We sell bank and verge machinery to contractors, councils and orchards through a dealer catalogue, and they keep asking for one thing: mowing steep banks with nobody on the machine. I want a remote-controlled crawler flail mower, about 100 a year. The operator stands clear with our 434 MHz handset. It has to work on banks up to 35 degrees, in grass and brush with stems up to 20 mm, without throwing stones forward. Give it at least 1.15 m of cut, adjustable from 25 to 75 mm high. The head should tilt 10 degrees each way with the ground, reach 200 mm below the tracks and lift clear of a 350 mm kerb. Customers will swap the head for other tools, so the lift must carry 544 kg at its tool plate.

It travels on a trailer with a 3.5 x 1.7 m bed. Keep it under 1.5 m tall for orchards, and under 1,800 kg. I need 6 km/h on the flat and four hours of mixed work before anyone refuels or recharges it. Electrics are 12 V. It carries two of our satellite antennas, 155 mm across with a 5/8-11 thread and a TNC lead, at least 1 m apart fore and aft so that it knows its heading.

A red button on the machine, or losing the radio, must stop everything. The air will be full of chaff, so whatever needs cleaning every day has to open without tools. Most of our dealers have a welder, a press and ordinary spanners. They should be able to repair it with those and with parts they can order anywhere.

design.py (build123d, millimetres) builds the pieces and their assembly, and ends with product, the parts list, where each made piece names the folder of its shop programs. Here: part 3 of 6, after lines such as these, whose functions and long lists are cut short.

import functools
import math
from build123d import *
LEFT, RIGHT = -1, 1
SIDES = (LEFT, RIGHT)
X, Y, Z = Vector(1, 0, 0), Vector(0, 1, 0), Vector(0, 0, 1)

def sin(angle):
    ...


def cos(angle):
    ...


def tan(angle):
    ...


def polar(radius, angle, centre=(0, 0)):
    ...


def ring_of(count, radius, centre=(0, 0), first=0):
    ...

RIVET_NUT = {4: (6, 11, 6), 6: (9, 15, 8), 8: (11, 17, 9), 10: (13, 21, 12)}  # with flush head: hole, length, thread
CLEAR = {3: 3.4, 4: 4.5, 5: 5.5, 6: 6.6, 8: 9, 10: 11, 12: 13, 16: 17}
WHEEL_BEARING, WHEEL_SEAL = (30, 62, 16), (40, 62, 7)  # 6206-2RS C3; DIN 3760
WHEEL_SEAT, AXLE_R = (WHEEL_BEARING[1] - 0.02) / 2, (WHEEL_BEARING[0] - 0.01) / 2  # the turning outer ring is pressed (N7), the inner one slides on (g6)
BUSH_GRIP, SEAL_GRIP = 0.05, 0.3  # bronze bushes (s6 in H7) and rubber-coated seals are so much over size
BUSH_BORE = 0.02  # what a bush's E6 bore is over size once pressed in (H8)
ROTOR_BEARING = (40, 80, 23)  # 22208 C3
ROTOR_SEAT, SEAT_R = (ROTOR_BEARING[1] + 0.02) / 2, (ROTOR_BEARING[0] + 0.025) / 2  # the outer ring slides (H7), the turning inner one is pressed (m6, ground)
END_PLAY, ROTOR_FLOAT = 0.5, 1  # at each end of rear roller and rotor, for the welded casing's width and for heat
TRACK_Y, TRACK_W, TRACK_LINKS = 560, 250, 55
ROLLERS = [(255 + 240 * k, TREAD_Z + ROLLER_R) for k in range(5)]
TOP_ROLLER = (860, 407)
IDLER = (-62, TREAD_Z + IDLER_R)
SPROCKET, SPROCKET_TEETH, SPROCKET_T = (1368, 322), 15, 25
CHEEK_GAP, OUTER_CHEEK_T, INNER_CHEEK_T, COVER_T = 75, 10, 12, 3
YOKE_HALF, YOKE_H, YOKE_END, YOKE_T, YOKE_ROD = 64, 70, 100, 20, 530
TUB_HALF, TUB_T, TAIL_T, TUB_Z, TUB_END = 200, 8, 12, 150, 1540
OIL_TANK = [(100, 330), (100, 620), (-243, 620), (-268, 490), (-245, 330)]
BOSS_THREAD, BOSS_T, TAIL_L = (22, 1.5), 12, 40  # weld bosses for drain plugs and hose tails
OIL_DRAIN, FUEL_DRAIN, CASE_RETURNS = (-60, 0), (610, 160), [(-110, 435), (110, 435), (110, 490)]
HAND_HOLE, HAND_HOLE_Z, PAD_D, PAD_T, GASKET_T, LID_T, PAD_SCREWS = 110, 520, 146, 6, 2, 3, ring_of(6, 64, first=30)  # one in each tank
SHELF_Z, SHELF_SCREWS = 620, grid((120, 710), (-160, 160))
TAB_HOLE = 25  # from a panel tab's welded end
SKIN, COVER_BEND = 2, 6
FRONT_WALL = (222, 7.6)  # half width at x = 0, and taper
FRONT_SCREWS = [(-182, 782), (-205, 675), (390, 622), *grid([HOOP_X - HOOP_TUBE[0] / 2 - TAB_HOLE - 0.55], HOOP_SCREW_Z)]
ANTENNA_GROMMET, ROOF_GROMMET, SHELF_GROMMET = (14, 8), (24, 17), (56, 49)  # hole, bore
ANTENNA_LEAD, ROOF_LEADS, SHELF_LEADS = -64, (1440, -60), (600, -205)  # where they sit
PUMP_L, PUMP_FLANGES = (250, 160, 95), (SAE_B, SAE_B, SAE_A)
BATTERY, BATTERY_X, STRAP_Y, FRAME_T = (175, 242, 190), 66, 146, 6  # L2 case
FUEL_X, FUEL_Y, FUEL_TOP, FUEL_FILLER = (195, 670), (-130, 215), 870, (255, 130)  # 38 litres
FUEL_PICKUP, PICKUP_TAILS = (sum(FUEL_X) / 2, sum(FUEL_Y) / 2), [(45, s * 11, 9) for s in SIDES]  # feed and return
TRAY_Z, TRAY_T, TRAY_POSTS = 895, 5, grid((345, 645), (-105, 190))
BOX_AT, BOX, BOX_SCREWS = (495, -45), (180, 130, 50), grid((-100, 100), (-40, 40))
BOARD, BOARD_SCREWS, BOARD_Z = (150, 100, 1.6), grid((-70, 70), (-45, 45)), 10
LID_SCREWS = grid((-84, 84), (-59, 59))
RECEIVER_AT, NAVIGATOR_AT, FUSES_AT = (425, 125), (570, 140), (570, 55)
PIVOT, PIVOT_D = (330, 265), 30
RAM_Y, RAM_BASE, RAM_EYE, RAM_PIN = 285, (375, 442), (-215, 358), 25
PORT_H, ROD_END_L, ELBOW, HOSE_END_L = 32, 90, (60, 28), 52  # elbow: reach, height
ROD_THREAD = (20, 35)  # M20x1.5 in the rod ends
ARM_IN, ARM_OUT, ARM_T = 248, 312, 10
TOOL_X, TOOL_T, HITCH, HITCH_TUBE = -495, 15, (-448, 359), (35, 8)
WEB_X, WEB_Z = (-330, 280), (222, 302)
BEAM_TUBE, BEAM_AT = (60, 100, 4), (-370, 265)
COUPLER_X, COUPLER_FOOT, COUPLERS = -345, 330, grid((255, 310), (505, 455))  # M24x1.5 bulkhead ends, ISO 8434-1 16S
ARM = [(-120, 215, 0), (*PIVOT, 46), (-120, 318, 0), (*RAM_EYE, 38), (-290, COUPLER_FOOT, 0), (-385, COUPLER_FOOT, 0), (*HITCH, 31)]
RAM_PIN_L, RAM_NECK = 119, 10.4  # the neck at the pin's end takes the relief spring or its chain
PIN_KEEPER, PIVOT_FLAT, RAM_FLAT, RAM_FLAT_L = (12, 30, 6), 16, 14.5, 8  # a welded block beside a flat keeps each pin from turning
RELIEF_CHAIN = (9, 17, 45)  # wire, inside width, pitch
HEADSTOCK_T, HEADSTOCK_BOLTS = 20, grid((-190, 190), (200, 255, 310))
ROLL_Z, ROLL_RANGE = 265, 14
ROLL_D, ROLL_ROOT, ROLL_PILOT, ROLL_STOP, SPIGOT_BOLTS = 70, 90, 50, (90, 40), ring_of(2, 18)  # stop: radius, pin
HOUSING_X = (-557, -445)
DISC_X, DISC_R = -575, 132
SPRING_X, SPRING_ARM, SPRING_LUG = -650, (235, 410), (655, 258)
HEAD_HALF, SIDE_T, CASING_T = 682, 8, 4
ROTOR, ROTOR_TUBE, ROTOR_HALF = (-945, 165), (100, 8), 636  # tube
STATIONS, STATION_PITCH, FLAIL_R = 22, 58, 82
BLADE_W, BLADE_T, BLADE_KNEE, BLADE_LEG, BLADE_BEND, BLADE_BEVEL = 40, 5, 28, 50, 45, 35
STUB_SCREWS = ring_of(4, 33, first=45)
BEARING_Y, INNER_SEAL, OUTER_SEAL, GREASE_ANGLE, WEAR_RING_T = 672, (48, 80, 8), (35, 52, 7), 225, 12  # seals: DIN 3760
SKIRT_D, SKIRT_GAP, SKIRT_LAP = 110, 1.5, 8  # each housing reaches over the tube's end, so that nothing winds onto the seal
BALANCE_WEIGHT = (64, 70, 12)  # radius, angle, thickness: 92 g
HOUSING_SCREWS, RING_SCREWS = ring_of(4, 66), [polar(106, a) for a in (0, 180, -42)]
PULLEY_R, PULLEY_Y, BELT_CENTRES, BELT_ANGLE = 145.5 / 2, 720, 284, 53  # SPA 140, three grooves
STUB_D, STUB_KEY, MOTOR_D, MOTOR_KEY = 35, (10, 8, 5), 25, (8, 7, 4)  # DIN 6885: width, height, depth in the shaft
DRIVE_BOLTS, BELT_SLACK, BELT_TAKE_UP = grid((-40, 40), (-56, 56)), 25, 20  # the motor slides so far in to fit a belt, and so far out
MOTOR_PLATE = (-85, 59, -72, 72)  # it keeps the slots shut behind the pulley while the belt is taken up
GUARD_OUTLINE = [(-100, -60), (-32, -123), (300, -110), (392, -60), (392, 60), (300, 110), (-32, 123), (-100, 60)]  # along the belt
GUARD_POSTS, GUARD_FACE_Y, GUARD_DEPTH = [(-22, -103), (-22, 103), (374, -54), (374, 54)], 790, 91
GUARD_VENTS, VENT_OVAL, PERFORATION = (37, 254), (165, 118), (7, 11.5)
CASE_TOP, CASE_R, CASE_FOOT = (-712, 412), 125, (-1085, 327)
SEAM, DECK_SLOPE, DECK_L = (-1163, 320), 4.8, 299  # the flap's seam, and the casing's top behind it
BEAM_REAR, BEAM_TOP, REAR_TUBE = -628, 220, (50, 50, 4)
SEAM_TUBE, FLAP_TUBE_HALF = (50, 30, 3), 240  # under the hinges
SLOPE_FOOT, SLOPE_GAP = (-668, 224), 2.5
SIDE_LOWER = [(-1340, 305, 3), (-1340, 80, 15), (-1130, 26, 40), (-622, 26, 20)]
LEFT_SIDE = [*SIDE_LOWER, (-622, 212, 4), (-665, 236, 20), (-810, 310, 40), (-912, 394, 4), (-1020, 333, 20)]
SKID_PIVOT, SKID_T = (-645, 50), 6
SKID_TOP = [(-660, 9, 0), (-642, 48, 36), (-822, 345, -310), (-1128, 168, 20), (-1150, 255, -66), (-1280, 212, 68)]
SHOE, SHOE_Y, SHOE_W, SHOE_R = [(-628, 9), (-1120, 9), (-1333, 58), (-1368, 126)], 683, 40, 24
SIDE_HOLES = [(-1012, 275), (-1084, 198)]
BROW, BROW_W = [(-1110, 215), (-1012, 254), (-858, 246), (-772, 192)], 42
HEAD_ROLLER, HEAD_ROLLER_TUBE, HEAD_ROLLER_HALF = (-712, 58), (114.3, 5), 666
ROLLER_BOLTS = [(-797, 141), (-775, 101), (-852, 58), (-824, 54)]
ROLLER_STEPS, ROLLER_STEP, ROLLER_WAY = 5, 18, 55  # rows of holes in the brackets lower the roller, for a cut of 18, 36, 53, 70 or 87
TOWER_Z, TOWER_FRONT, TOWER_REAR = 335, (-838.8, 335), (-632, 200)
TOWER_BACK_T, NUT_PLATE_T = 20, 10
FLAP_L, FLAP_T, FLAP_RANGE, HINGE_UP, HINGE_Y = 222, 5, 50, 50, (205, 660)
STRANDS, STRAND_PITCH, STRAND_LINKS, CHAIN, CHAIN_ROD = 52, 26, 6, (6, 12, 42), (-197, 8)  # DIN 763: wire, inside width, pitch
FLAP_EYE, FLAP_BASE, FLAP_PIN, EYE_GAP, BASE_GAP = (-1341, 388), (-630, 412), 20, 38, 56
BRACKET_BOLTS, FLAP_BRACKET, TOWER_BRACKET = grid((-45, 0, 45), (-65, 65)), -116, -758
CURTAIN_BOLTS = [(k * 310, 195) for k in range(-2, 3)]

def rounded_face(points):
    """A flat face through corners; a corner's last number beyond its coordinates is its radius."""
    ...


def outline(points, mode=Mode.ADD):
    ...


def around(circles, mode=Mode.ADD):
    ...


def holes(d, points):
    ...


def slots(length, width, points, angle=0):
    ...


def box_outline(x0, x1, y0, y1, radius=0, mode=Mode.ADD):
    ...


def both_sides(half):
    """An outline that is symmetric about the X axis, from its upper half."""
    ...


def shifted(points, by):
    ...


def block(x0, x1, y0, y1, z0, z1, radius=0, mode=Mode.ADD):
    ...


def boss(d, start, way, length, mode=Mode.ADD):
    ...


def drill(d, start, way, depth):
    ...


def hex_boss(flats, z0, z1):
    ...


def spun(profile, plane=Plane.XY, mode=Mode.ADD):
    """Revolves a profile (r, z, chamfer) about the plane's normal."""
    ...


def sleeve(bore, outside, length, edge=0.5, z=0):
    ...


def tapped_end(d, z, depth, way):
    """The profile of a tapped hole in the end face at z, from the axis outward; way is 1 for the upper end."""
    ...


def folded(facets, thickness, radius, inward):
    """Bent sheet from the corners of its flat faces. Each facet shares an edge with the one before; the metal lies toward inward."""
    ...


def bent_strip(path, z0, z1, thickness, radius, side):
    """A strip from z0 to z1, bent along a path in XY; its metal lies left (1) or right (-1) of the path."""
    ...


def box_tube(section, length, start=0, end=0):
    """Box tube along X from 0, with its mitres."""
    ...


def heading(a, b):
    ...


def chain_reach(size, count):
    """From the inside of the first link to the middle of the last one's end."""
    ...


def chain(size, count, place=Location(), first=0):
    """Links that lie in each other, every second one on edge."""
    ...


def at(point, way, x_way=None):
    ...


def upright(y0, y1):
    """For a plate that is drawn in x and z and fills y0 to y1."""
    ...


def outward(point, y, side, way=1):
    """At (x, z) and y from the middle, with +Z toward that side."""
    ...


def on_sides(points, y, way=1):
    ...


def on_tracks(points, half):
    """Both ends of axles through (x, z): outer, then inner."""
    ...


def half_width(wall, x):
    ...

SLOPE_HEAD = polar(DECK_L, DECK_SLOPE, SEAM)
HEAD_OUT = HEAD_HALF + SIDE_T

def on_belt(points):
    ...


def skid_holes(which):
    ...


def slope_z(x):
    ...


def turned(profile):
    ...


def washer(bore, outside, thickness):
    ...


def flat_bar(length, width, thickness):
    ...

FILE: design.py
def make_shelf():
    x, taper = FRONT_SCREWS[2][0], FRONT_WALL[1]
    seat = [(7, 45), (7, SKIN + 4.05), (TAB_HOLE - 0.15, SKIN + 4.05), (TAB_HOLE - 0.15, 3)]  # for a panel tab: along the panel, and inward
    step = [polar(inward, taper - 90, polar(along, taper, (x, half_width(FRONT_WALL, x)))) for along, inward in seat]
    with BuildPart() as shelf:
        with BuildSketch():
            outline(both_sides([(-35, 178, 10), (175, 178, 10), (175, step[0][1], 10), *step, (685, half_width(FRONT_WALL, 685) - 30, 8), (685, 270, 3), (730, 270, 5)]))
            holes(CLEAR[8], SHELF_SCREWS)
            holes(8, [(BATTERY_X, s * STRAP_Y) for s in SIDES])
            holes(SHELF_GROMMET[0], [SHELF_LEADS])
            holes(BOSS_THREAD[0] + 2, [FUEL_DRAIN])
        extrude(amount=4)
    return shelf.part


def make_fuel_tank_shell():
    with BuildPart() as shell:
        bent_strip([(FUEL_Y[0], SHELF_Z + 4), (FUEL_Y[0], FUEL_TOP), (FUEL_Y[1], FUEL_TOP), (FUEL_Y[1], SHELF_Z + 4)], FUEL_X[0] + SKIN, FUEL_X[1] - SKIN, SKIN, SKIN, -1)
        drill(50.4, (FUEL_FILLER[1], FUEL_TOP, FUEL_FILLER[0]), -Y, 3)
        drill(HAND_HOLE, (FUEL_PICKUP[1], FUEL_TOP, FUEL_PICKUP[0]), -Y, 3)
    return shell.part


def make_fuel_tank_end():
    with BuildPart() as end:
        with BuildSketch():
            outline([(FUEL_Y[0], SHELF_Z + 4), (FUEL_Y[1], SHELF_Z + 4), (FUEL_Y[1], FUEL_TOP, 4), (FUEL_Y[0], FUEL_TOP, 4)])
        extrude(amount=SKIN)
    return end.part


def post_profile(length):
    return [(0, 0), (9, 0, 0.5), (9, length, 0.5), *reversed(tapped_end(8, length, 14, 1))]


TRAY_POST = post_profile(TRAY_Z - FUEL_TOP)


def make_tray_post():
    return turned(TRAY_POST)


def module_screws(size):
    return [(s * (size[0] / 2 + 7), 0) for s in SIDES]


RECEIVER, NAVIGATOR, FUSES = (110, 130, 52), (100, 85, 38), (100, 48, 40)


def make_tray():
    with BuildPart() as tray:
        with BuildSketch():
            box_outline(330, 660, FUEL_Y[0] + 8, FUEL_Y[1] - 10, 10)
            holes(CLEAR[8], TRAY_POSTS)
            holes(5, shifted(BOX_SCREWS, BOX_AT))
            for size, place in ((RECEIVER, RECEIVER_AT), (NAVIGATOR, NAVIGATOR_AT), (FUSES, FUSES_AT)):
                holes(5, shifted(module_screws(size), place))
        extrude(amount=TRAY_T)
    return tray.part


def module(size):
    length, width, height = size
    with BuildPart() as case:
        block(-length / 2 - 14, length / 2 + 14, -12, 12, 0, 4, 4)
        block(-length / 2, length / 2, -width / 2, width / 2, 0, height, 8)
        block(-22, 22, -11, 11, height, height + 12, 4)  # keyed, sealed plug
        for p in module_screws(size):
            drill(CLEAR[5], (*p, 0), Z, 4)
    return case.part


BOX_PORTS, LEAD_RING = [(x, BOX[1] / 2, 30) for x in range(-60, 61, 24)], ring_of(4, 7, first=45)  # four cables for each plug, each in a grommet of its own


def make_driver_box():
    length, width, height = BOX
    with BuildPart() as box:
        block(-length / 2 - 18, length / 2 + 18, -50, 50, 0, 4, 5)
        block(-length / 2, length / 2, -width / 2, width / 2, 0, height, 6)
        block(-length / 2 + 3, length / 2 - 3, -width / 2 + 3, width / 2 - 3, 3, height, 3, Mode.SUBTRACT)
        for p in LID_SCREWS:
            boss(9, (*p, 3), Z, height - 3)
            drill(4, (*p, height), -Z, 12)
        for p in BOARD_SCREWS:
            boss(7, (*p, 3), Z, BOARD_Z - 3)
            drill(3, (*p, BOARD_Z), -Z, 7)
        for p in BOX_SCREWS:
            drill(CLEAR[5], (*p, 0), Z, 4)
        block(-74, 74, -width / 2 - 10, -width / 2, 17, 43, 2)  # cable entry frame; its spare holes are plugged
        for x, y, z in BOX_PORTS:
            for dx, dz in LEAD_RING:
                drill(7, (x + dx, -y - 10, z + dz), Y, 14)
    return box.part


def make_driver_lid():
    with BuildPart() as lid:
        block(-BOX[0] / 2, BOX[0] / 2, -BOX[1] / 2, BOX[1] / 2, 0, 3, 6)
        for p in LID_SCREWS:
            drill(CLEAR[4], (*p, 0), Z, 3)
    return lid.part


def make_driver_board():
    with BuildPart() as board:
        with BuildSketch():
            Rectangle(*BOARD[:2])
            holes(3.2, BOARD_SCREWS)
        extrude(amount=BOARD[2])
    return board.part


TERMINALS = [(-58, -90), (-58, 90)]


def make_battery():
    width, length, height = BATTERY
    with BuildPart() as battery:
        block(-width / 2, width / 2, -length / 2, length / 2, 0, height - 18, 8)
        block(-30, width / 2, -length / 2, length / 2, height - 18, height, 8)
        for p in TERMINALS:
            boss(18, (*p, height - 18), Z, 18)
    return battery.part


def make_battery_fuse():
    """Clamps the plus pole; three cables leave from its far end, each behind its own fuse."""
    with BuildPart() as fuse:
        block(-14, 14, -14, 52, 1, 18, 6)
        block(-22, 22, 26, 48, 10, 30, 3)
        drill(18, (0, 0, 0), Z, 18)
        block(-1, 1, -14, 0, 0, 18, mode=Mode.SUBTRACT)
    return fuse.part


def make_battery_frame():
    width, length, _ = BATTERY
    with BuildPart() as frame:
        with BuildSketch():
            RectangleRounded(width + 18, length + 18, 12)
            RectangleRounded(36, 2 * STRAP_Y + 34, 6)
            RectangleRounded(width + 0.4, length + 0.4, 8, mode=Mode.SUBTRACT)
            holes(6, [(0, s * STRAP_Y) for s in SIDES])
        extrude(amount=FRAME_T)
    return frame.part


def make_battery_strap():
    half, top = BATTERY[1] / 2 + 5, BATTERY[2] - FRAME_T
    with BuildPart() as strap:
        bent_strip([(-half - 36, 0), (-half, 0), (-half, top), (half, top), (half, 0), (half + 36, 0)], -15, 15, SKIN, SKIN, 1)
        for s in SIDES:
            drill(CLEAR[6], (s * STRAP_Y, 0, 0), Y, 3)
    return strap.part


# ======================================================================== lift

def arm_plate(outer):
    nose = TOOL_X + TOOL_T * (not outer)
    lower = [(nose, 345, 0), (nose, 165, 0), (-440, 165, 0), (-370, 178, 0)] if outer else [(nose, 325, 0), (nose, 178, 0), (-370, 178, 0)]
    with BuildPart() as plate:
        with BuildSketch():
            around([*ARM, *lower])
            holes(60.4, [PIVOT])
            holes(RAM_PIN + 0.2, [RAM_EYE])
            holes(HITCH_TUBE[0] + 0.3, [HITCH])
        extrude(amount=ARM_T)
    return plate.part


def make_outer_arm():
    return arm_plate(True)


def make_inner_arm():
    return arm_plate(False)


def make_arm_web():
    return flat_bar(WEB_X[1] - WEB_X[0], ARM_OUT - ARM_IN - ARM_T, 6)


def make_lift_beam():
    return box_tube(BEAM_TUBE, 2 * ARM_IN)


def make_hitch_bar():
    return washer(HITCH_TUBE[0] - 2 * HITCH_TUBE[1], HITCH_TUBE[0], 2 * (ARM_OUT + ARM_T) + 8)


def make_hitch_plug():
    r = HITCH_TUBE[0] / 2 - HITCH_TUBE[1]
    return turned([(0, -14), (r + SEAL_GRIP, -14, 1), (r + SEAL_GRIP, 0), (r + 2, 0), (r + 2, 1.5, 0.5), (0, 1.5)])


BOSS_Y = (TUB_HALF + TUB_T + 0.5, ARM_OUT + ARM_T + 7.5)
PIVOT_END = BOSS_Y[1] + 0.5 + ARM_T
PIVOT_SEAT, PIVOT_R, PIVOT_L = 38, (PIVOT_D - 0.05) / 2, PIVOT_END - TUB_HALF  # the seat is bored after welding; the pin is e7
PIVOT_BUSH = (PIVOT_D + BUSH_BORE, PIVOT_SEAT + BUSH_GRIP, 40)  # ISO 4379
PIVOT_BOSS = sleeve(PIVOT_SEAT, 60, BOSS_Y[1] - BOSS_Y[0], 1)
PIVOT_HEAD, RAM_COLLAR_R = (21, 8), 17.5  # head: radius, height
PIVOT_PIN = [*tapped_end(10, 0, 20, -1), (PIVOT_R, 0, 1), (PIVOT_R, PIVOT_L), (PIVOT_HEAD[0], PIVOT_L), (PIVOT_HEAD[0], PIVOT_L + PIVOT_HEAD[1], 1), (0, PIVOT_L + PIVOT_HEAD[1])]
RAM_GRIP = ARM_OUT + ARM_T - ARM_IN
RAM_PIN_PROFILE = [*tapped_end(10, 0, 20, -1), (RAM_PIN / 2 - 0.02, 0, 1), (RAM_PIN / 2 - 0.02, RAM_GRIP), (RAM_COLLAR_R, RAM_GRIP), (RAM_COLLAR_R, RAM_PIN_L - RAM_NECK, 1), (8, RAM_PIN_L - RAM_NECK), (8, RAM_PIN_L, 0.5), *reversed(tapped_end(10, RAM_PIN_L, 20, 1))]


def make_pivot_boss():
    return turned(PIVOT_BOSS)


def flatted_pin(profile, flat, z0, z1):
    with BuildPart() as pin:
        spun(profile)
        block(flat, 25, -25, 25, z0, z1, mode=Mode.SUBTRACT)
    return pin.part


def make_pivot_pin():
    return flatted_pin(PIVOT_PIN, PIVOT_FLAT, PIVOT_L, PIVOT_L + PIVOT_HEAD[1])


def make_ram_pin():
    return flatted_pin(RAM_PIN_PROFILE, RAM_FLAT, RAM_GRIP, RAM_GRIP + RAM_FLAT_L)


def make_pin_keeper():
    return flat_bar(*PIN_KEEPER)


def make_pin_washer():
    return washer(CLEAR[10], 36, 5)


def make_tool_plate():
    with BuildPart() as plate:
        with BuildSketch():
            box_outline(-ARM_OUT, ARM_OUT, 170, 338)
            holes(104, [(0, ROLL_Z)])
            holes(CLEAR[16], HEADSTOCK_BOLTS)
        extrude(amount=TOOL_T)
    return plate.part


def make_coupler_plate():
    with BuildPart() as plate:
        with BuildSketch():
            outline([(ARM_IN - 8, COUPLER_FOOT), (ARM_OUT + ARM_T + 8, COUPLER_FOOT), (340, 425, 30), (340, 535, 14), (225, 535, 14), (225, 425, 30)])
            holes(24.5, COUPLERS)
        extrude(amount=8)
    return plate.part

def coupler(plugged, r=19):
    """Lies against its plate at z = 0; the hose's ferrule is behind, the sleeve and the plug in front."""
    front = [(14, 88), (14, 104), (11, 104), (11, 118), (13.5, 120), (13.5, 160, 2), (0, 160)] if plugged else [(11, 88), (11, 70), (0, 70)]
    with BuildPart() as unit:
        spun([(0, -95), (11, -95, 1), (11, -50), (9, -48), (9, -24), (12, -24), (12, 0), (15, 0), (15, 44), (r, 46), (r, 60), (r - 1.5, 62), (r - 1.5, 72), (r, 74), (r, 88, 1), *front])
        hex_boss(32, 0, 16)
    return unit.part


def make_dust_cap():
    """Its ring lies round the coupler; strap and cap hang along -Y."""
    with BuildPart() as cap:
        spun([(14.6, 0), (18.5, 0), (18.5, 4), (14.6, 4)])
        boss(4, (0, -17.5, 2), -Y, 8)
        boss(4, (0, -24, 2), (24, -8, 0), 25)
        add(Solid.make_sphere(2.6, Plane((0, -24.5, 2))))
        add(Solid.make_sphere(2.6, Plane((24, -32, 2))))
        boss(4, (24, -32, 2), -Y, 42)
        spun([(0, 0), (13, 0, 3), (15, 30), (12.5, 30), (11, 4), (0, 4)], Plane((24, -72, 2), z_dir=-Y))
    return cap.part


def ram_barrel(outside, rod, pin, width, length, ports, piston, stroke):
    """Base eye at the origin, barrel along +X, ports toward -Y."""
    with BuildPart() as barrel:
        boss(pin * 1.9, (0, 0, -width / 2), Z, width)
        boss(outside * 0.6, (0, 0, 0), X, 40)
        spun([(0, 36), (outside / 2, 36, 3), (outside / 2, length - 22), (outside / 2 + 2, length - 22), (outside / 2 + 2, length, 2), (0, length)], Plane.YZ)
        for x in ports:
            boss(22, (x, 0, 0), -Y, outside / 2 + PORT_H - 14)
            boss(16, (x, 0, 0), -Y, outside / 2 + PORT_H)
        drill(outside - 10, (piston - 30 + stroke[0], 0, 0), X, 30 + stroke[1] - stroke[0])
        drill(rod + 0.1, (piston, 0, 0), X, length - piston)
        drill(pin + 0.1, (0, 0, -width), Z, 2 * width)
    return barrel.part


def ram_rod(outside, rod, length, piston):
    """In the barrel's frame, with its eye at x = length."""
    with BuildPart() as ram:
        boss(outside - 10.1, (piston - 30, 0, 0), X, 30)
        boss(rod, (piston, 0, 0), X, length - ROD_END_L - piston)
        boss(ROD_THREAD[0], (length - ROD_END_L, 0, 0), X, ROD_THREAD[1])
    return ram.part


def rod_end(rod, pin, width, length):
    with BuildPart() as eye:
        spun([(0, length - ROD_END_L), (rod / 2 + 7, length - ROD_END_L, 1.5), (rod / 2 + 7, length - ROD_END_L + 14, 1.5), (rod / 2 + 4, length - ROD_END_L + 14), (rod / 2 + 4, length), (0, length)], Plane.YZ)
        boss(pin * 2.1, (length, 0, -width / 2), Z, width)
        drill(pin + 0.1, (length, 0, -width), Z, 2 * width)
        drill(ROD_THREAD[0], (length - ROD_END_L, 0, 0), X, ROD_THREAD[1] + 5)
    return eye.part


def make_hose_elbow():
    """Its swivel nut screws on at z = 0; the ferrule points along +X."""
    bend = ELBOW[1] - 14
    with BuildPart() as elbow:
        hex_boss(22, -12, 4)
        boss(13, (0, 0, 4), Z, ELBOW[1] - bend - 4)
        add(Solid.revolve(Face(Wire.make_circle(6.5, Plane.XY.offset(ELBOW[1] - bend))), 90, Axis((bend, 0, ELBOW[1] - bend), Y)))
        spun([(0, bend), (6.5, bend), (6.5, bend + 8), (11.5, bend + 8, 2), (11.5, ELBOW[0], 1), (0, ELBOW[0])], Plane((0, 0, ELBOW[1]), z_dir=X))
        drill(16, (0, 0, 0), -Z, 12)
    return elbow.part


def make_hose_end():
    with BuildPart() as end:
        hex_boss(30, -12, 6)
        spun([(0, 6), (10, 6), (10, 14), (15.5, 14, 2), (15.5, HOSE_END_L, 1), (0, HOSE_END_L)])
        drill(24, (0, 0, 0), -Z, 12)
    return end.part


RELIEF_LINKS = 4
RELIEF_REACH = chain_reach(RELIEF_CHAIN, RELIEF_LINKS) - 8.1


def make_relief_chain():
    """From the pin at the origin along +X; the spare links hang from the third."""
    pitch = RELIEF_CHAIN[2]
    with BuildPart() as links:
        add(chain(RELIEF_CHAIN, RELIEF_LINKS, Pos(-8.1, 0, 0)) + chain(RELIEF_CHAIN, 2, Pos(2.5 * pitch - 6, -9.3, 0) * Rot(0, 0, -98), 1))
        boss(7, (11.7, -12, 0), Y, 24)  # the first link's stud keeps it on the pin
    return links.part


def make_headstock():
    y, z = SPRING_ARM
    with BuildPart() as plate:
        with BuildSketch():
            half = [(290, 172, 15), (290, 350, 15), (y + 28, z + 26, 12), (y - 40, z + 26, 12), (y - 70, 395, 20)]
            outline([*half, *((-p[0], *p[1:]) for p in reversed(half))])
            holes(100.4, [(0, ROLL_Z)])
            holes(ROLL_STOP[1] + 0.4, [(0, ROLL_Z + ROLL_STOP[0])])
            holes(16, HEADSTOCK_BOLTS)
        extrude(amount=HEADSTOCK_T)
    return plate.part


ROLL_SEAT, ROLL_R = 80, (ROLL_D - 0.08) / 2  # the seat is bored after welding; the spigot is e8
ROLL_BUSH = [((ROLL_D + BUSH_BORE) / 2, -5, 0.5), (45, -5), (45, 0), ((ROLL_SEAT + BUSH_GRIP) / 2, 0), ((ROLL_SEAT + BUSH_GRIP) / 2, 35, 1), ((ROLL_D + BUSH_BORE) / 2, 35, 0.5)]  # ISO 4379 with flange
ROLL_HOUSING = sleeve(ROLL_SEAT, 100, HOUSING_X[1] - HOUSING_X[0], 1)
SPIGOT_X, SPIGOT_TAP = TOWER_REAR[0] - TOWER_BACK_T, 24
SPIGOT_FACE, SPIGOT_L = HOUSING_X[0] - 5.2 - SPIGOT_X, HOUSING_X[1] + 5.2 - SPIGOT_X
ROLL_SPIGOT = [(0, 0), (ROLL_PILOT / 2, 0, 1), (ROLL_PILOT / 2, TOWER_BACK_T), (ROLL_ROOT / 2, TOWER_BACK_T), (ROLL_ROOT / 2, SPIGOT_FACE, 0.5),
               (ROLL_R, SPIGOT_FACE), (ROLL_R, SPIGOT_L, 1.5), (0, SPIGOT_L)]
SPRING_ARM_L, SPRING_ARM_W, SPRING_ARM_TAP = TOOL_X - HEADSTOCK_T - SPRING_X - 5, 30, 22


def make_roll_housing():
    return turned(ROLL_HOUSING)


def make_roll_spigot():
    with BuildPart() as spigot:
        spun(ROLL_SPIGOT)
        for p in SPIGOT_BOLTS:
            spun([*tapped_end(12, SPIGOT_L, SPIGOT_TAP, 1), (0, SPIGOT_L)], Plane((*p, 0)), Mode.SUBTRACT)
    return spigot.part


def make_spigot_washer():
    with BuildPart() as plate:
        with BuildSketch():
            Circle(ROLL_ROOT / 2)
            holes(CLEAR[12], SPIGOT_BOLTS)
        extrude(amount=10)
    return plate.part


def make_stop_pin():
    with BuildPart() as pin:
        Cylinder(ROLL_STOP[1] / 2, TOOL_X - DISC_X + 2, align=(Align.CENTER, Align.CENTER, Align.MIN))
    return pin.part


def make_roll_disc():
    radius, pin = ROLL_STOP
    with BuildPart() as disc:
        with BuildSketch():
            Circle(DISC_R)
            holes(ROLL_ROOT + 0.3, [(0, 0)])
            reach = ROLL_RANGE - math.degrees(0.5 / radius)
            SlotArc(Edge.make_three_point_arc(*(polar(radius, 90 + a) for a in (-reach, 0, reach))), pin + 1, mode=Mode.SUBTRACT)
        extrude(amount=12)
    return disc.part


def make_spring_arm():
    with BuildPart() as arm:
        Box(SPRING_ARM_W, SPRING_ARM_W, SPRING_ARM_L, align=(Align.CENTER, Align.CENTER, Align.MIN))
        spun([*tapped_end(12, SPRING_ARM_L, SPRING_ARM_TAP, 1), (0, SPRING_ARM_L)], mode=Mode.SUBTRACT)
    return arm.part


HINGE_BUSH = sleeve(12.2, 18, 10, 0.3)
# The drive makes the head 205 N m heavier on the right; the right spring is stretched further by a shorter rod, and carries that
LINK_RODS, LINK_CHAIN = (105, 64), (7, 14, 45)
LINK_REACH = [rod + 11.6 + chain_reach(LINK_CHAIN, 2) for rod in LINK_RODS]


def make_hinge_bush():
    return turned(HINGE_BUSH)


def spring_link(rod):
    """An eye rod along +X with two links of chain."""
    with BuildPart() as link:
        add(Solid.make_torus(13.7, 4.6))
        boss(8, (13, 0, 0), X, rod - 21)
        add(Solid.make_torus(11, 3.5, Plane((rod + 3.3, 0, 0), x_dir=X, z_dir=Y)))
        add(chain(LINK_CHAIN, 2, Pos(rod + 11.6, 0, 0)))
    return link.part


# ======================================================================== flail head

def ring_screws(side):
    """On the right a post of the belt guard stands where the third would be."""
    return shifted(RING_SCREWS[:3 if side == LEFT else 2], ROTOR)


def head_side(side):
    with BuildPart() as plate:
        with BuildSketch():
            if side == LEFT:
                outline(LEFT_SIDE)
            else:
                outline([*SIDE_LOWER, (SIDE_LOWER[-1][0], 300), CASE_FOOT])
                around([(*CASE_FOOT, 0), (SIDE_LOWER[-1][0], 250, 0), (*CASE_TOP, CASE_R)])
                travel, middle = BELT_SLACK + BELT_TAKE_UP, (BELT_CENTRES + (BELT_TAKE_UP - BELT_SLACK) / 2, 0)
                slots(81 + travel, 81, on_belt([middle]), BELT_ANGLE)  # the motor slides to tension the belt
                slots(CLEAR[12] + travel, CLEAR[12], on_belt(shifted(DRIVE_BOLTS, middle)), BELT_ANGLE)
            holes(SKIRT_D + 0.3, [ROTOR])
            holes(CLEAR[10], shifted(HOUSING_SCREWS, ROTOR) + ring_screws(side) + ROLLER_BOLTS)
            holes(CLEAR[12], [SKID_PIVOT, *skid_holes(1), *skid_holes(3)])
            holes(6, SIDE_HOLES)
        extrude(amount=SIDE_T)
    return plate.part


def make_left_side_plate():
    return head_side(LEFT)


def make_right_side_plate():
    return head_side(RIGHT)


# The casing is wider than the brake, so its top and its back are two plates
def make_casing_top():
    return flat_bar(DECK_L - 2, 2 * HEAD_HALF, CASING_T)


def make_casing_back():
    return flat_bar(math.dist(SLOPE_HEAD, SLOPE_FOOT) - SLOPE_GAP + 0.9, 2 * HEAD_HALF, CASING_T)


def make_rear_beam():
    with BuildPart() as beam:
        add(box_tube(REAR_TUBE, 2 * HEAD_HALF))
        for y, _ in CURTAIN_BOLTS:
            drill(RIVET_NUT[10][0], (HEAD_HALF + y, -REAR_TUBE[0] / 2, 0), Y, REAR_TUBE[2] + 1)
    return beam.part


def make_seam_tube():
    return box_tube(SEAM_TUBE, 2 * HEAD_HALF)


def make_flap_tube():
    return box_tube(SEAM_TUBE, 2 * FLAP_TUBE_HALF)


def make_rear_curtain():
    with BuildPart() as curtain:
        with BuildSketch():
            box_outline(-HEAD_HALF + 14, HEAD_HALF - 14, 60, BEAM_TOP - 4, 4)
            holes(CLEAR[10], CURTAIN_BOLTS)
        extrude(amount=6)
    return curtain.part


def make_curtain_strip():
    with BuildPart() as strip:
        with BuildSketch():
            box_outline(-HEAD_HALF + 20, HEAD_HALF - 20, CURTAIN_BOLTS[0][1] - 17, CURTAIN_BOLTS[0][1] + 17, 4)
            holes(CLEAR[10], CURTAIN_BOLTS)
        extrude(amount=4)
    return strip.part


def make_tower_top():
    with BuildPart() as top:
        with BuildSketch():
            outline(both_sides([(*TOWER_FRONT, 3), (*TOWER_REAR, 3)]))
            holes(CLEAR[10], shifted(BRACKET_BOLTS, (TOWER_BRACKET, 0)))
            for s in SIDES:
                outline([(x, s * y, 8) for x, y in ((-790, 135), (-715, 120), (-680, 165), (-720, 220), (-775, 235), (-805, 195))], Mode.SUBTRACT)
        extrude(amount=6)
    return top.part


def make_tower_back():
    with BuildPart() as back:
        with BuildSketch():
            box_outline(-TOWER_REAR[1] - 1, TOWER_REAR[1] + 1, BEAM_TOP, TOWER_Z - 6)
            holes(ROLL_PILOT + 0.4, [(0, ROLL_Z)])
        extrude(amount=TOWER_BACK_T)
    return back.part


TOWER_SIDE = [(TOWER_FRONT[0] + 16, TOWER_FRONT[1] - 17), (SPIGOT_X - 0.05, TOWER_REAR[1] + 4)]  # its outer face in plan


def make_tower_side():
    (x0, _), (x1, _) = TOWER_SIDE
    length = math.dist(*TOWER_SIDE)
    knee = length * (SLOPE_FOOT[0] + 2 - x0) / (x1 - x0)
    with BuildPart() as plate:
        with BuildSketch():
            outline([(0, TOWER_Z - 6), (0, slope_z(x0 - 2.4) + 0.1), (knee, slope_z(SLOPE_FOOT[0] - 0.4) + 0.1), (length, slope_z(SLOPE_FOOT[0] - 0.4) + 0.1), (length, TOWER_Z - 6)])
        extrude(amount=CASING_T)
    return plate.part


def make_lifting_eye():
    with BuildPart() as eye:
        with BuildSketch():
            outline([(-38, 0), (38, 0), (36, 80, 14), (-36, 80, 14)])
            box_outline(-21, 21, 24, 64, 10, Mode.SUBTRACT)
        extrude(amount=10)
    return eye.part


def make_spring_lug():
    with BuildPart() as lug:
        with BuildSketch():
            around([(-26, BEAM_TOP - SPRING_LUG[1], 0), (26, BEAM_TOP - SPRING_LUG[1], 0), (0, 0, 20)])
            holes(12.3, [(0, 0)])
        extrude(amount=6)
    return lug.part


def make_bearing_brow():
    with BuildPart() as brow:
        bent_strip(BROW, 0, BROW_W, 4, 6, -1)
    return brow.part


def make_case_rim():
    """A strip rolled round the top of the belt case; it tapers toward the casing."""
    rise = heading(CASE_FOOT, CASE_TOP) + math.degrees(math.asin(CASE_R / math.dist(CASE_FOOT, CASE_TOP)))
    knee = polar(CASE_R / cos((rise + 90) / 2), (rise + 90) / 2, CASE_TOP)
    start, end = polar(34, rise, CASE_FOOT), (knee[0], CASE_TOP[1] - 25)
    taper = polar(200, rise, CASE_FOOT)
    with BuildPart() as rim:
        folded([[(*start, 0), (*knee, 0), (*knee, 90), (*taper, 90), (*start, 60)], [(*knee, 0), (*end, 0), (*end, 90), (*knee, 90)]], 3, CASE_R - 3, -Y)
    return rim.part


def make_wear_ring():
    with BuildPart() as ring:
        with BuildSketch():
            Circle(122)
            holes(SKIRT_D + 0.6, [(0, 0)])
            holes(10, RING_SCREWS + HOUSING_SCREWS)
        extrude(amount=WEAR_RING_T)
    return ring.part


def shoe_bend(k):
    ahead, behind = heading(SHOE[k], SHOE[k + 1]), heading(SHOE[k], SHOE[k - 1])
    return (*polar(SHOE_R / sin((ahead - behind) / 2), (ahead + behind) / 2, SHOE[k]), SHOE_R)


def make_skid_plate():
    with BuildPart() as plate:
        with BuildSketch():
            around([*SKID_TOP, (*polar(32, heading(*SHOE[2:]), SHOE[2]), 0), shoe_bend(2), shoe_bend(1)])
            holes(CLEAR[12], [SKID_PIVOT, *skid_holes(1), *skid_holes(2)])
        extrude(amount=SKID_T)
    return plate.part


def make_skid_shoe():
    with BuildPart() as shoe:
        bent_strip(SHOE, 0, SHOE_W, 8, SHOE_R, 1)
    return shoe.part


def make_hinge_lug():
    """Half of a hinge's triangle: its foot lies on the +X side of the seam."""
    with BuildPart() as lug:
        with BuildSketch():
            around([(3, 0, 0), (50, 0, 0), (0, HINGE_UP, 18)])
            holes(12.2, [(0, HINGE_UP)])
        extrude(amount=8)
    return lug.part


def make_flap_lug():
    with BuildPart() as lug:
        with BuildSketch():
            around([(-50, 0, 0), (-3, 0, 0), (0, HINGE_UP, 18)])
            holes(18.25, [(0, HINGE_UP)])
        extrude(amount=8)
    return lug.part


def make_lug_gusset():
    with BuildPart() as gusset:
        with BuildSketch():
            outline([(0, 0), (14, 0), (14, 6), (4, 34), (0, 34)])
        extrude(amount=6)
    return gusset.part


STRAND_Y = [(k - (STRANDS - 1) / 2) * STRAND_PITCH for k in range(STRANDS)]


def make_flap():
    with BuildPart() as flap:
        with BuildSketch():
            outline(both_sides([(-2, HEAD_HALF - 3), (-179, HEAD_HALF - 3), (-179, HEAD_HALF), (-FLAP_L, HEAD_HALF)]))
            slots(29, 8, [(CHAIN_ROD[0], y) for y in STRAND_Y])
            holes(CLEAR[10], shifted(BRACKET_BOLTS, (FLAP_BRACKET, 0)))
        extrude(amount=FLAP_T)
    return flap.part


def make_flap_ear():
    front, rear = polar(-FLAP_L - 2, DECK_SLOPE, SEAM), polar(-181, DECK_SLOPE, SEAM)
    with BuildPart() as ear:
        with BuildSketch():
            outline([(*front, 8), (front[0] + 4, 205, 18), (rear[0], 205, 4), rear])
        extrude(amount=SIDE_T)
    return ear.part


def make_chain_rod():
    with BuildPart() as rod:
        Cylinder(CHAIN_ROD[1] / 2, 2 * HEAD_HALF - 4)
    return rod.part


def make_chain_strand():
    with BuildPart() as strand:
        add(chain(CHAIN, STRAND_LINKS, Pos(-CHAIN_ROD[1] / 2 - 0.02, 0, 0)))
    return strand.part


def make_bracket_base():
    with BuildPart() as base:
        with BuildSketch():
            RectangleRounded(124, 166, 10)
            holes(CLEAR[10], BRACKET_BOLTS)
        extrude(amount=8)
    return base.part


def make_nut_plate():
    with BuildPart() as plate:
        with BuildSketch():
            RectangleRounded(120, 160, 10)
            holes(10, BRACKET_BOLTS)
        extrude(amount=NUT_PLATE_T)
    return plate.part


EYE_BUSH, BASE_BUSH = (sleeve(16.5, FLAP_PIN - 0.1, gap, 0.3) for gap in (EYE_GAP, BASE_GAP))  # the bolts clamp through them


def make_eye_bush():
    return turned(EYE_BUSH)


def make_base_bush():
    return turned(BASE_BUSH)


def bracket_lug(pin):
    with BuildPart() as lug:
        with BuildSketch():
            around([(-56, 0, 0), (56, 0, 0), (*pin, 22)])
            holes(16.3, [pin])
        extrude(amount=8)
    return lug.part


def make_flap_bracket_lug():
    reach, angle = math.dist(SEAM, FLAP_EYE), heading(SEAM, FLAP_EYE) - DECK_SLOPE
    return bracket_lug(polar(reach, angle, (-FLAP_BRACKET, -8)))


def make_tower_bracket_lug():
    return bracket_lug((FLAP_BASE[0] - TOWER_BRACKET, FLAP_BASE[1] - TOWER_Z - 8))


# ---- rotor
STUB_FLANGE, PLUG_L, HOUSING_FLANGE, STUB_SEAT = 12, 30, 16, BEARING_Y - ROTOR_HALF
SEAT_END, STUB_PILOT = STUB_SEAT + ROTOR_BEARING[2], 25
STUB_ROOT = [(0, -8), (STUB_PILOT / 2 - 0.005, -8, 1), (STUB_PILOT / 2 - 0.005, 0), (45, 0, 0.5), (45, STUB_FLANGE, 1), (INNER_SEAL[0] / 2, STUB_FLANGE), (INNER_SEAL[0] / 2, STUB_SEAT, 1), (SEAT_R, STUB_SEAT), (SEAT_R, SEAT_END, 1)]
IDLE_STUB = [*STUB_ROOT, (0, SEAT_END)]
DRIVE_STUB_L = PULLEY_Y + 50 - ROTOR_HALF
DRIVE_STUB = [*STUB_ROOT, (STUB_D / 2, SEAT_END), (STUB_D / 2, DRIVE_STUB_L, 1), (0, DRIVE_STUB_L)]
PLUG_R = ROTOR_TUBE[0] / 2 - ROTOR_TUBE[1] - 0.15
ROTOR_PLUG = [(STUB_PILOT / 2, 0, 0.5), (PLUG_R, 0, 1), (PLUG_R, PLUG_L, 1), (STUB_PILOT / 2, PLUG_L)]  # its pilot and threads are cut after welding, true to the tube
SEAT_TOP, SEAL_Z = BEARING_Y + ROTOR_BEARING[2] + ROTOR_FLOAT - HEAD_OUT, HOUSING_FLANGE - OUTER_SEAL[2]
SEAT_MOUTH, SKIRT_END, SKIRT_R = BEARING_Y - INNER_SEAL[2] - 3 - HEAD_OUT, ROTOR_HALF - SKIRT_LAP - HEAD_OUT, ROTOR_TUBE[0] / 2 + SKIRT_GAP
BEARING_HOUSING = [(ROTOR_SEAT, SEAT_MOUTH, 1), (SKIRT_R, SEAT_MOUTH), (SKIRT_R, SKIRT_END, 0.5), (SKIRT_D / 2, SKIRT_END, 1), (SKIRT_D / 2, 0),
                   (80, 0, 0.5), (80, HOUSING_FLANGE, 1.5), (OUTER_SEAL[1] / 2, HOUSING_FLANGE, 0.5), (OUTER_SEAL[1] / 2, SEAL_Z), (35, SEAL_Z), (35, SEAT_TOP), (ROTOR_SEAT, SEAT_TOP)]
GREASE_WAY, GREASE_TAP, GREASE_DEPTH = Vector(*polar(1, GREASE_ANGLE)), 10, 47  # from the flange's rim to the room beside the bearing
GREASE_MOUTH = GREASE_WAY * 80 + Z * (SEAL_Z + 0.5)
FLAIL_BUSH = sleeve(16.5, 22, 12, 0.3)
KEY_L, KEY_AT = 40, 25  # a key's middle lies this far from the shaft's end


def make_rotor_tube():
    return washer(ROTOR_TUBE[0] - 2 * ROTOR_TUBE[1], ROTOR_TUBE[0], 2 * ROTOR_HALF)


def make_rotor_plug():
    with BuildPart() as plug:
        spun(ROTOR_PLUG)
        for p in STUB_SCREWS:
            drill(10, (*p, 0), Z, PLUG_L)
    return plug.part


def make_balance_weight():
    """Two lie near each end. The welded rotor is straightened and spun with its flails, and each pair is set to the angles that bring it to G16 (ISO 21940),
    then welded; a pair offsets up to 10 kg mm. They are drawn opposite each other, as on a true rotor"""
    radius, angle, thickness = BALANCE_WEIGHT
    with BuildPart() as weight:
        with BuildSketch():
            Circle(radius)
            holes(ROTOR_TUBE[0], [(0, 0)])
            outline([(0, 0), polar(2 * radius, -angle / 2), polar(2 * radius, angle / 2)], Mode.INTERSECT)
        extrude(amount=thickness)
    return weight.part


def stub(profile, keyed):
    with BuildPart() as shaft:
        spun(profile)
        for p in STUB_SCREWS:
            drill(CLEAR[10], (*p, 0), Z, STUB_FLANGE)
        if keyed:
            add(keyway(STUB_D, STUB_KEY, DRIVE_STUB_L - KEY_AT), mode=Mode.SUBTRACT)
    return shaft.part


def keyway(d, size, middle):
    """A parallel key as it sits in a shaft along Z, on the +X side."""
    with BuildPart() as key:
        with BuildSketch(Plane((d / 2 - size[2], 0, middle), x_dir=Z, z_dir=X)):
            SlotOverall(KEY_L, size[0])
        extrude(amount=size[1])
    return key.part


def make_idle_stub():
    return stub(IDLE_STUB, False)


def make_drive_stub():
    return stub(DRIVE_STUB, True)


def make_bearing_housing():
    with BuildPart() as housing:
        spun(BEARING_HOUSING)
        for p in HOUSING_SCREWS:
            drill(CLEAR[10], (*p, 0), Z, HOUSING_FLANGE)
        spun([(0, 0), (3, 0), (3, GREASE_TAP), (2.5, GREASE_TAP), (2.5, GREASE_DEPTH), (0, GREASE_DEPTH + 2.5 * tan(31))], Plane(GREASE_MOUTH, z_dir=-GREASE_WAY), Mode.SUBTRACT)
    return housing.part


def make_end_cover():
    r, height = (OUTER_SEAL[1] + SEAL_GRIP) / 2, OUTER_SEAL[2]
    return turned([(0, 0), (r, 0, 0.5), (r, height), (20, height), (18, 13), (5, 13), (5, 21), (0, 21)])


def make_grease_nipple():
    with BuildPart() as nipple:
        hex_boss(7, 0, 3)
        spun([(0, -6), (3, -6, 0.5), (3, 3), (2, 4), (2, 6), (3.2, 7.5), (2, 10), (0, 10)])
    return nipple.part


def make_grease_plug():
    with BuildPart() as plug:
        spun([(0, -8), (3, -8, 0.6), (3, 0), (0, 0)])
        with BuildSketch():
            RegularPolygon(1.5, 6, major_radius=False)
        extrude(amount=-3.5, mode=Mode.SUBTRACT)
    return plug.part


def make_flail_lug():
    with BuildPart() as lug:
        with BuildSketch():
            around([(30, -26, 0), (FLAIL_R, 0, 20), (30, 26, 0)])
            holes(ROTOR_TUBE[0], [(0, 0)])
            holes(16.3, [(FLAIL_R, 0)])
        extrude(amount=8)
    return lug.part


def make_flail_bush():
    return turned(FLAIL_BUSH)


BLADE_LEG_PLANE = Plane((BLADE_KNEE, 0, 0), x_dir=(cos(BLADE_BEND), 0, sin(BLADE_BEND)), z_dir=(-sin(BLADE_BEND), 0, cos(BLADE_BEND)))
BLADE_RADIUS, BLADE_EDGE_FROM, BLADE_LAND = 10, 9, 0.5


def blade_blank():
    half, (tip, rise) = BLADE_W / 2, polar(BLADE_LEG, BLADE_BEND, (BLADE_KNEE, 0))
    shank = [(BLADE_KNEE, -half, 0), (BLADE_KNEE, half, 0), (-half, half, 0, half - 1), (-half, -half, 0, half - 1)]
    with BuildPart() as blade:
        folded([shank, [*shank[:2], (tip, half, rise), (tip, -half, rise)]], BLADE_T, BLADE_RADIUS, Z)
        drill(24, (0, 0, 0), Z, BLADE_T)  # loose on its bush
    return blade.part


def make_flail_blade():
    with BuildPart() as blade:
        add(blade_blank())
        with BuildSketch(Plane(BLADE_LEG_PLANE.origin + BLADE_LEG_PLANE.x_dir * BLADE_EDGE_FROM, x_dir=Y, z_dir=BLADE_LEG_PLANE.x_dir)):
            for s in SIDES:  # both edges cut, as the rotor runs both ways
                outline([(s * (BLADE_W / 2 + 0.5), BLADE_LAND - 0.5 * tan(BLADE_BEVEL)), (s * (BLADE_W / 2 + 0.5), 7), (s * (BLADE_W / 2 - (7 - BLADE_LAND) / tan(BLADE_BEVEL)), 7)])
        extrude(amount=BLADE_LEG, mode=Mode.SUBTRACT)
    return blade.part


# ---- belt drive
GROOVES = (10, 25, 40)


TAPER_BUSH = (28.5, 26, 36)  # size 1615: radius at both ends, length


def pulley():
    rim = [p for z in GROOVES for p in ((PULLEY_R, z - 6.4), (PULLEY_R - 13, z - 2), (PULLEY_R - 13, z + 2), (PULLEY_R, z + 6.4))]
    with BuildPart() as wheel:
        spun([(52, 0), (PULLEY_R, 0), *rim, (PULLEY_R, 50), (TAPER_BUSH[0], 50), (TAPER_BUSH[1], 50 - TAPER_BUSH[2]), (52, 50 - TAPER_BUSH[2])])
    return wheel.part


def taper_bush(d, key):
    with BuildPart() as bush:
        spun([(d / 2, 50 - TAPER_BUSH[2]), (TAPER_BUSH[1], 50 - TAPER_BUSH[2]), (TAPER_BUSH[0], 50), (d / 2, 50)])
        block(0, d / 2 - key[2] + key[1] + 0.3, -key[0] / 2, key[0] / 2, 0, 50, mode=Mode.SUBTRACT)
        block(-40, 0, -1, 1, 0, 50, mode=Mode.SUBTRACT)
    return bush.part


def make_belt():
    ribs = [p for z in GROOVES for p in ((PULLEY_R + 0.2, z - 6.4), (PULLEY_R - 10, z - 3), (PULLEY_R - 10, z + 3), (PULLEY_R + 0.2, z + 6.4))]
    section = rounded_face([Vector(0, r, z) for r, z in [*ribs, (PULLEY_R + 3, GROOVES[-1] + 6.4), (PULLEY_R + 3, GROOVES[0] - 6.4)]])
    half = [Solid.extrude(section, X * BELT_CENTRES), Solid.revolve(section, 180, Axis.Z)]
    with BuildPart() as belt:
        add(half + [s.moved(Pos(BELT_CENTRES, 0, 0) * Rot(0, 0, 180)) for s in half])
    return belt.part


MOTOR_PORTS = [at((66, y, z), (1, 0, -1), Y) for y, z in ((-13, -146), (21, -172))]
MOTOR_DRAIN = (0, 66, -70)


def make_rotor_motor():
    """Flange face on z = 0, body toward -Z."""
    with BuildPart() as motor:
        block(-54, 54, -70, 70, -16, 0, 12)
        spun([(0, -150), (46, -150, 5), (54, -122), (54, -104), (48, -104), (48, -40), (50, -16), (40, -16), (40, 16, 1), (0, 16)])
        block(-42, 46, -34, 34, -168, -116, 8)
        for port in MOTOR_PORTS:
            boss(24, port.position, -Plane(port).z_dir, 48)
        boss(20, (0, 40, MOTOR_DRAIN[2] + 10), Y, 36)
        drill(MOTOR_D + 10.1, (0, 0, 16), -Z, 76)
        for p in DRIVE_BOLTS:
            drill(CLEAR[12], (*p, -16), Z, 16)
    return motor.part


MOTOR_SHAFT_L = PULLEY_Y + 50 - HEAD_HALF


def make_motor_shaft():
    with BuildPart() as shaft:
        spun([(0, -59.9), (MOTOR_D / 2 + 5, -59.9), (MOTOR_D / 2 + 5, MOTOR_SHAFT_L - 50), (MOTOR_D / 2, MOTOR_SHAFT_L - 50), (MOTOR_D / 2, MOTOR_SHAFT_L, 1), (0, MOTOR_SHAFT_L)])
        add(keyway(MOTOR_D, MOTOR_KEY, MOTOR_SHAFT_L - KEY_AT), mode=Mode.SUBTRACT)
    return shaft.part


def make_motor_plate():
    with BuildPart() as plate:
        with BuildSketch():
            box_outline(*MOTOR_PLATE, 10)
            holes(80.3, [(0, 0)])
            holes(12, DRIVE_BOLTS)
        extrude(amount=15)
    return plate.part


def make_tension_block():
    with BuildPart() as lug:
        with BuildSketch():
            outline([(-20, 0), (20, 0), (20, 24, 6), (-20, 24, 6)])
            holes(10, [(0, 10.5)])
        extrude(amount=12)
    return lug.part


def make_guard_face():
    d, pitch = PERFORATION
    straight, radius = (VENT_OVAL[0] - VENT_OVAL[1]) / 2, VENT_OVAL[1] / 2
    field = [((i + j % 2 / 2) * pitch, j * pitch * sin(60)) for i in range(-9, 9) for j in range(-7, 8)]
    oval = [(a, b) for a, b in field if math.hypot(max(abs(a) - straight, 0), b) < radius - 2]
    with BuildPart() as face:
        with BuildSketch():
            outline([(*p, 4) for p in GUARD_OUTLINE])
            holes(CLEAR[8], GUARD_POSTS)
            holes(d, [p for a in GUARD_VENTS for p in shifted(oval, (a, 0))])
        extrude(amount=SKIN)
    return face.part


def make_guard_rim():
    """Half of the belt guard's wall."""
    half = GUARD_OUTLINE[:4]
    with BuildPart() as rim:
        bent_strip([(half[0][0], -0.1), *half, (half[-1][0], -0.1)], 0, GUARD_DEPTH, SKIN, SKIN, 1)
    return rim.part


GUARD_POST = post_profile(GUARD_FACE_Y - SKIN - HEAD_OUT)


def make_guard_post():
    return turned(GUARD_POST)


# ---- rear roller
ROLLER_HUB = [(27, 0, 0.5), (HEAD_ROLLER_TUBE[0] / 2 - HEAD_ROLLER_TUBE[1] - 0.15, 0, 1), (HEAD_ROLLER_TUBE[0] / 2 - HEAD_ROLLER_TUBE[1] - 0.15, 30, 1), (WHEEL_SEAT, 30, 1), (WHEEL_SEAT, 8), (27, 8)]
BRACKET_Y = HEAD_HALF - 10
STUB_SHOULDER = BRACKET_Y - HEAD_ROLLER_HALF + 6 - END_PLAY
ROLLER_STUB = [(0, -10), (12, -10, 1), (12, 0), (19, 0), (19, STUB_SHOULDER, 0.5), (AXLE_R, STUB_SHOULDER), (AXLE_R, STUB_SHOULDER + 19, 1), (0, STUB_SHOULDER + 19)]


def make_roller_tube():
    return washer(HEAD_ROLLER_TUBE[0] - 2 * HEAD_ROLLER_TUBE[1], HEAD_ROLLER_TUBE[0], 2 * HEAD_ROLLER_HALF)


def make_roller_hub():
    return turned(ROLLER_HUB)


def make_roller_stub():
    return turned(ROLLER_STUB)


def make_roller_bracket():
    rows = [[polar(k * ROLLER_STEP, ROLLER_WAY, p) for k in range(ROLLER_STEPS)] for p in ROLLER_BOLTS]
    with BuildPart() as bracket:
        with BuildSketch():
            around([(*rows[2][0], 13), (*HEAD_ROLLER, 32), (*rows[1][-1], 16), (*rows[0][-1], 11)])
            holes(10, [p for row in rows for p in row])
            holes(24.3, [HEAD_ROLLER])
        extrude(amount=10)
    return bracket.part


# ======================================================================== assembly

PLACES = {}


def copies(name, shape, places):
    PLACES[name] = list(places)
    return [place * shape for place in PLACES[name]]


def every(*names):
    return [f"{name}-{k + 1}" for name in names for k in range(len(PLACES[name]))]


def share(k, count, *names):
    """The k-th of count equal shares of these pieces' copies."""
    return [c for name in names for c in every(name)[k * len(PLACES[name]) // count:(k + 1) * len(PLACES[name]) // count]]


def side_of(side, *names):
    return share(SIDES.index(side), 2, *names)


def axis_of(copy):
    name, _, number = copy.rpartition("-")
    return Plane(PLACES[name][int(number) - 1]).z_dir


def put(names, way=None, travel=150, **how):
    names = [names] if isinstance(names, str) else names
    return [{"put": names, **({"from": list(way), "travel": travel} if way is not None else {}), **how}]


def one_by_one(names, way, travel=150):
    return [step for name in names for step in put(name, way, travel)]


def endwise(names, travel, sense=1):
    """Each copy comes along its own Z axis; those that point the same way go in one step."""
    ways = {}
    for name in names:
        ways.setdefault(tuple(round(v, 4) + 0.0 for v in axis_of(name) * sense), []).append(name)
    return [step for way, group in ways.items() for step in put(group, way, travel)]


def singly(names, travel):
    return [step for name in names for step in endwise([name], travel)]


def group(name, steps, way=None, travel=300, **how):
    return [{"group": name, "steps": steps}, *put("@" + name, way, travel, **how)]


def joined(kind, firsts, seconds):
    """Pairs off two lists of copies; the shorter one's copies each take an equal share of the longer."""
    firsts, seconds = ([v] if isinstance(v, str) else v for v in (firsts, seconds))
    count = max(len(firsts), len(seconds))
    return [[firsts[k * len(firsts) // count], seconds[k * len(seconds) // count], kind] for k in range(count)]


def welds(firsts, *others):
    return [j for seconds in others for j in joined("weld", firsts, seconds)]


def point(xz, y=0):
    return [xz[0], y, xz[1]]


def hinge(name, on, moves, where, axis=Y, **more):
    return {"name": name, "type": "hinge", "on": on, "moves": moves, "at": list(where), "axis": list(axis), **more}


def made(material, finish, *names):
    return {name: {"folder": name.lower().replace(" ", "_"), "material": material, "finish": finish} for name in names}


def standard(size, *names, finish="zinc steel"):
    return {name: {"bought": size, "finish": finish} for name in names}


def unit(what, name, grams, finish, material="steel", threads=(), **more):
    return {name: {"bought": what, "grams": grams, "finish": finish, "material": material, **({"threads": list(threads)} if threads else {}), **more}}


def thread(d, start, way, length, male=False, pitch=None):
    pitch = pitch or {3: 0.5, 4: 0.7, 6: 1, 8: 1.25, 10: 1.5, 12: 1.75, 16: 2}[d]
    return {"male": male, "d": d, "pitch": pitch, "from": list(start), "to": list(Vector(start) + way * length)}


def pump_threads(x, z, k):
    return [thread(PUMP_FLANGES[k][3], (x, s * PUMP_FLANGES[k][0] / 2, z), X, 26) for s in SIDES]


def ram_ports(outside, ports):
    return [thread(16, (x, -outside / 2 - PORT_H, 0), Y, 14, True, 1.5) for x in ports]


def rod_thread(length, male):
    return [thread(ROD_THREAD[0], (length - ROD_END_L, 0, 0), X, ROD_THREAD[1] + 5 * (not male), male, 1.5)]


def port(place, point=(0, 0, 0), way=Z, body="chassis"):
    """Where a hose or cable ends, and the way in which it leaves."""
    start = (place * Pos(point)).position
    return body, start, ((place * Pos(Vector(point) + Vector(way))).position - start).normalized()


def run(d, finish, first, between, last, side=RIGHT):
    """A hose or cable from port to port; a body's name among the points says what carries those after it."""
    *lead_in, first = first if isinstance(first, list) else [first]
    body, stations = first[0], [first[:2]]
    for p in between:
        if isinstance(p, str):
            body = p
        else:
            stations.append((body, Vector(p[0], side * p[1], p[2])))
    stations.append(last[:2])
    points = [p for _, p in stations]
    ways = [first[2], *(((b - a).normalized() + (c - b).normalized()).normalized() for a, b, c in zip(points, points[1:], points[2:])), -last[2]]
    return {"d": d, "finish": finish, "through": [[name, list(p), list(way)] for name, p, way in lead_in + [(*station, way) for station, way in zip(stations, ways)]]}


HOME, MIDDLE, FLIP = Location(), upright(0, 0), Rot(180, 0, 0)

WHEELS = [*ROLLERS, TOP_ROLLER]
CHEEK_IN, CHEEK_OUT = TRACK_Y - CHEEK_GAP, TRACK_Y + CHEEK_GAP
COVER_Y = CHEEK_OUT + OUTER_CHEEK_T
AXLE_ENDS = [outward(p, y, s, end) for s in SIDES for p in WHEELS for y, end in ((COVER_Y, 1), (CHEEK_IN - INNER_CHEEK_T, -1))]
WHEEL_MOTORS = on_sides([SPROCKET], CHEEK_IN)
WHEEL_SEALS = on_tracks(WHEELS, CHEEK_GAP - 2 - WHEEL_SEAL[2]) + on_tracks([IDLER], YOKE_HALF - 2 - WHEEL_SEAL[2])
HAND_HOLES = [at((OIL_TANK[0][0], 0, HAND_HOLE_Z), X, Y), Pos(*FUEL_PICKUP, FUEL_TOP)]
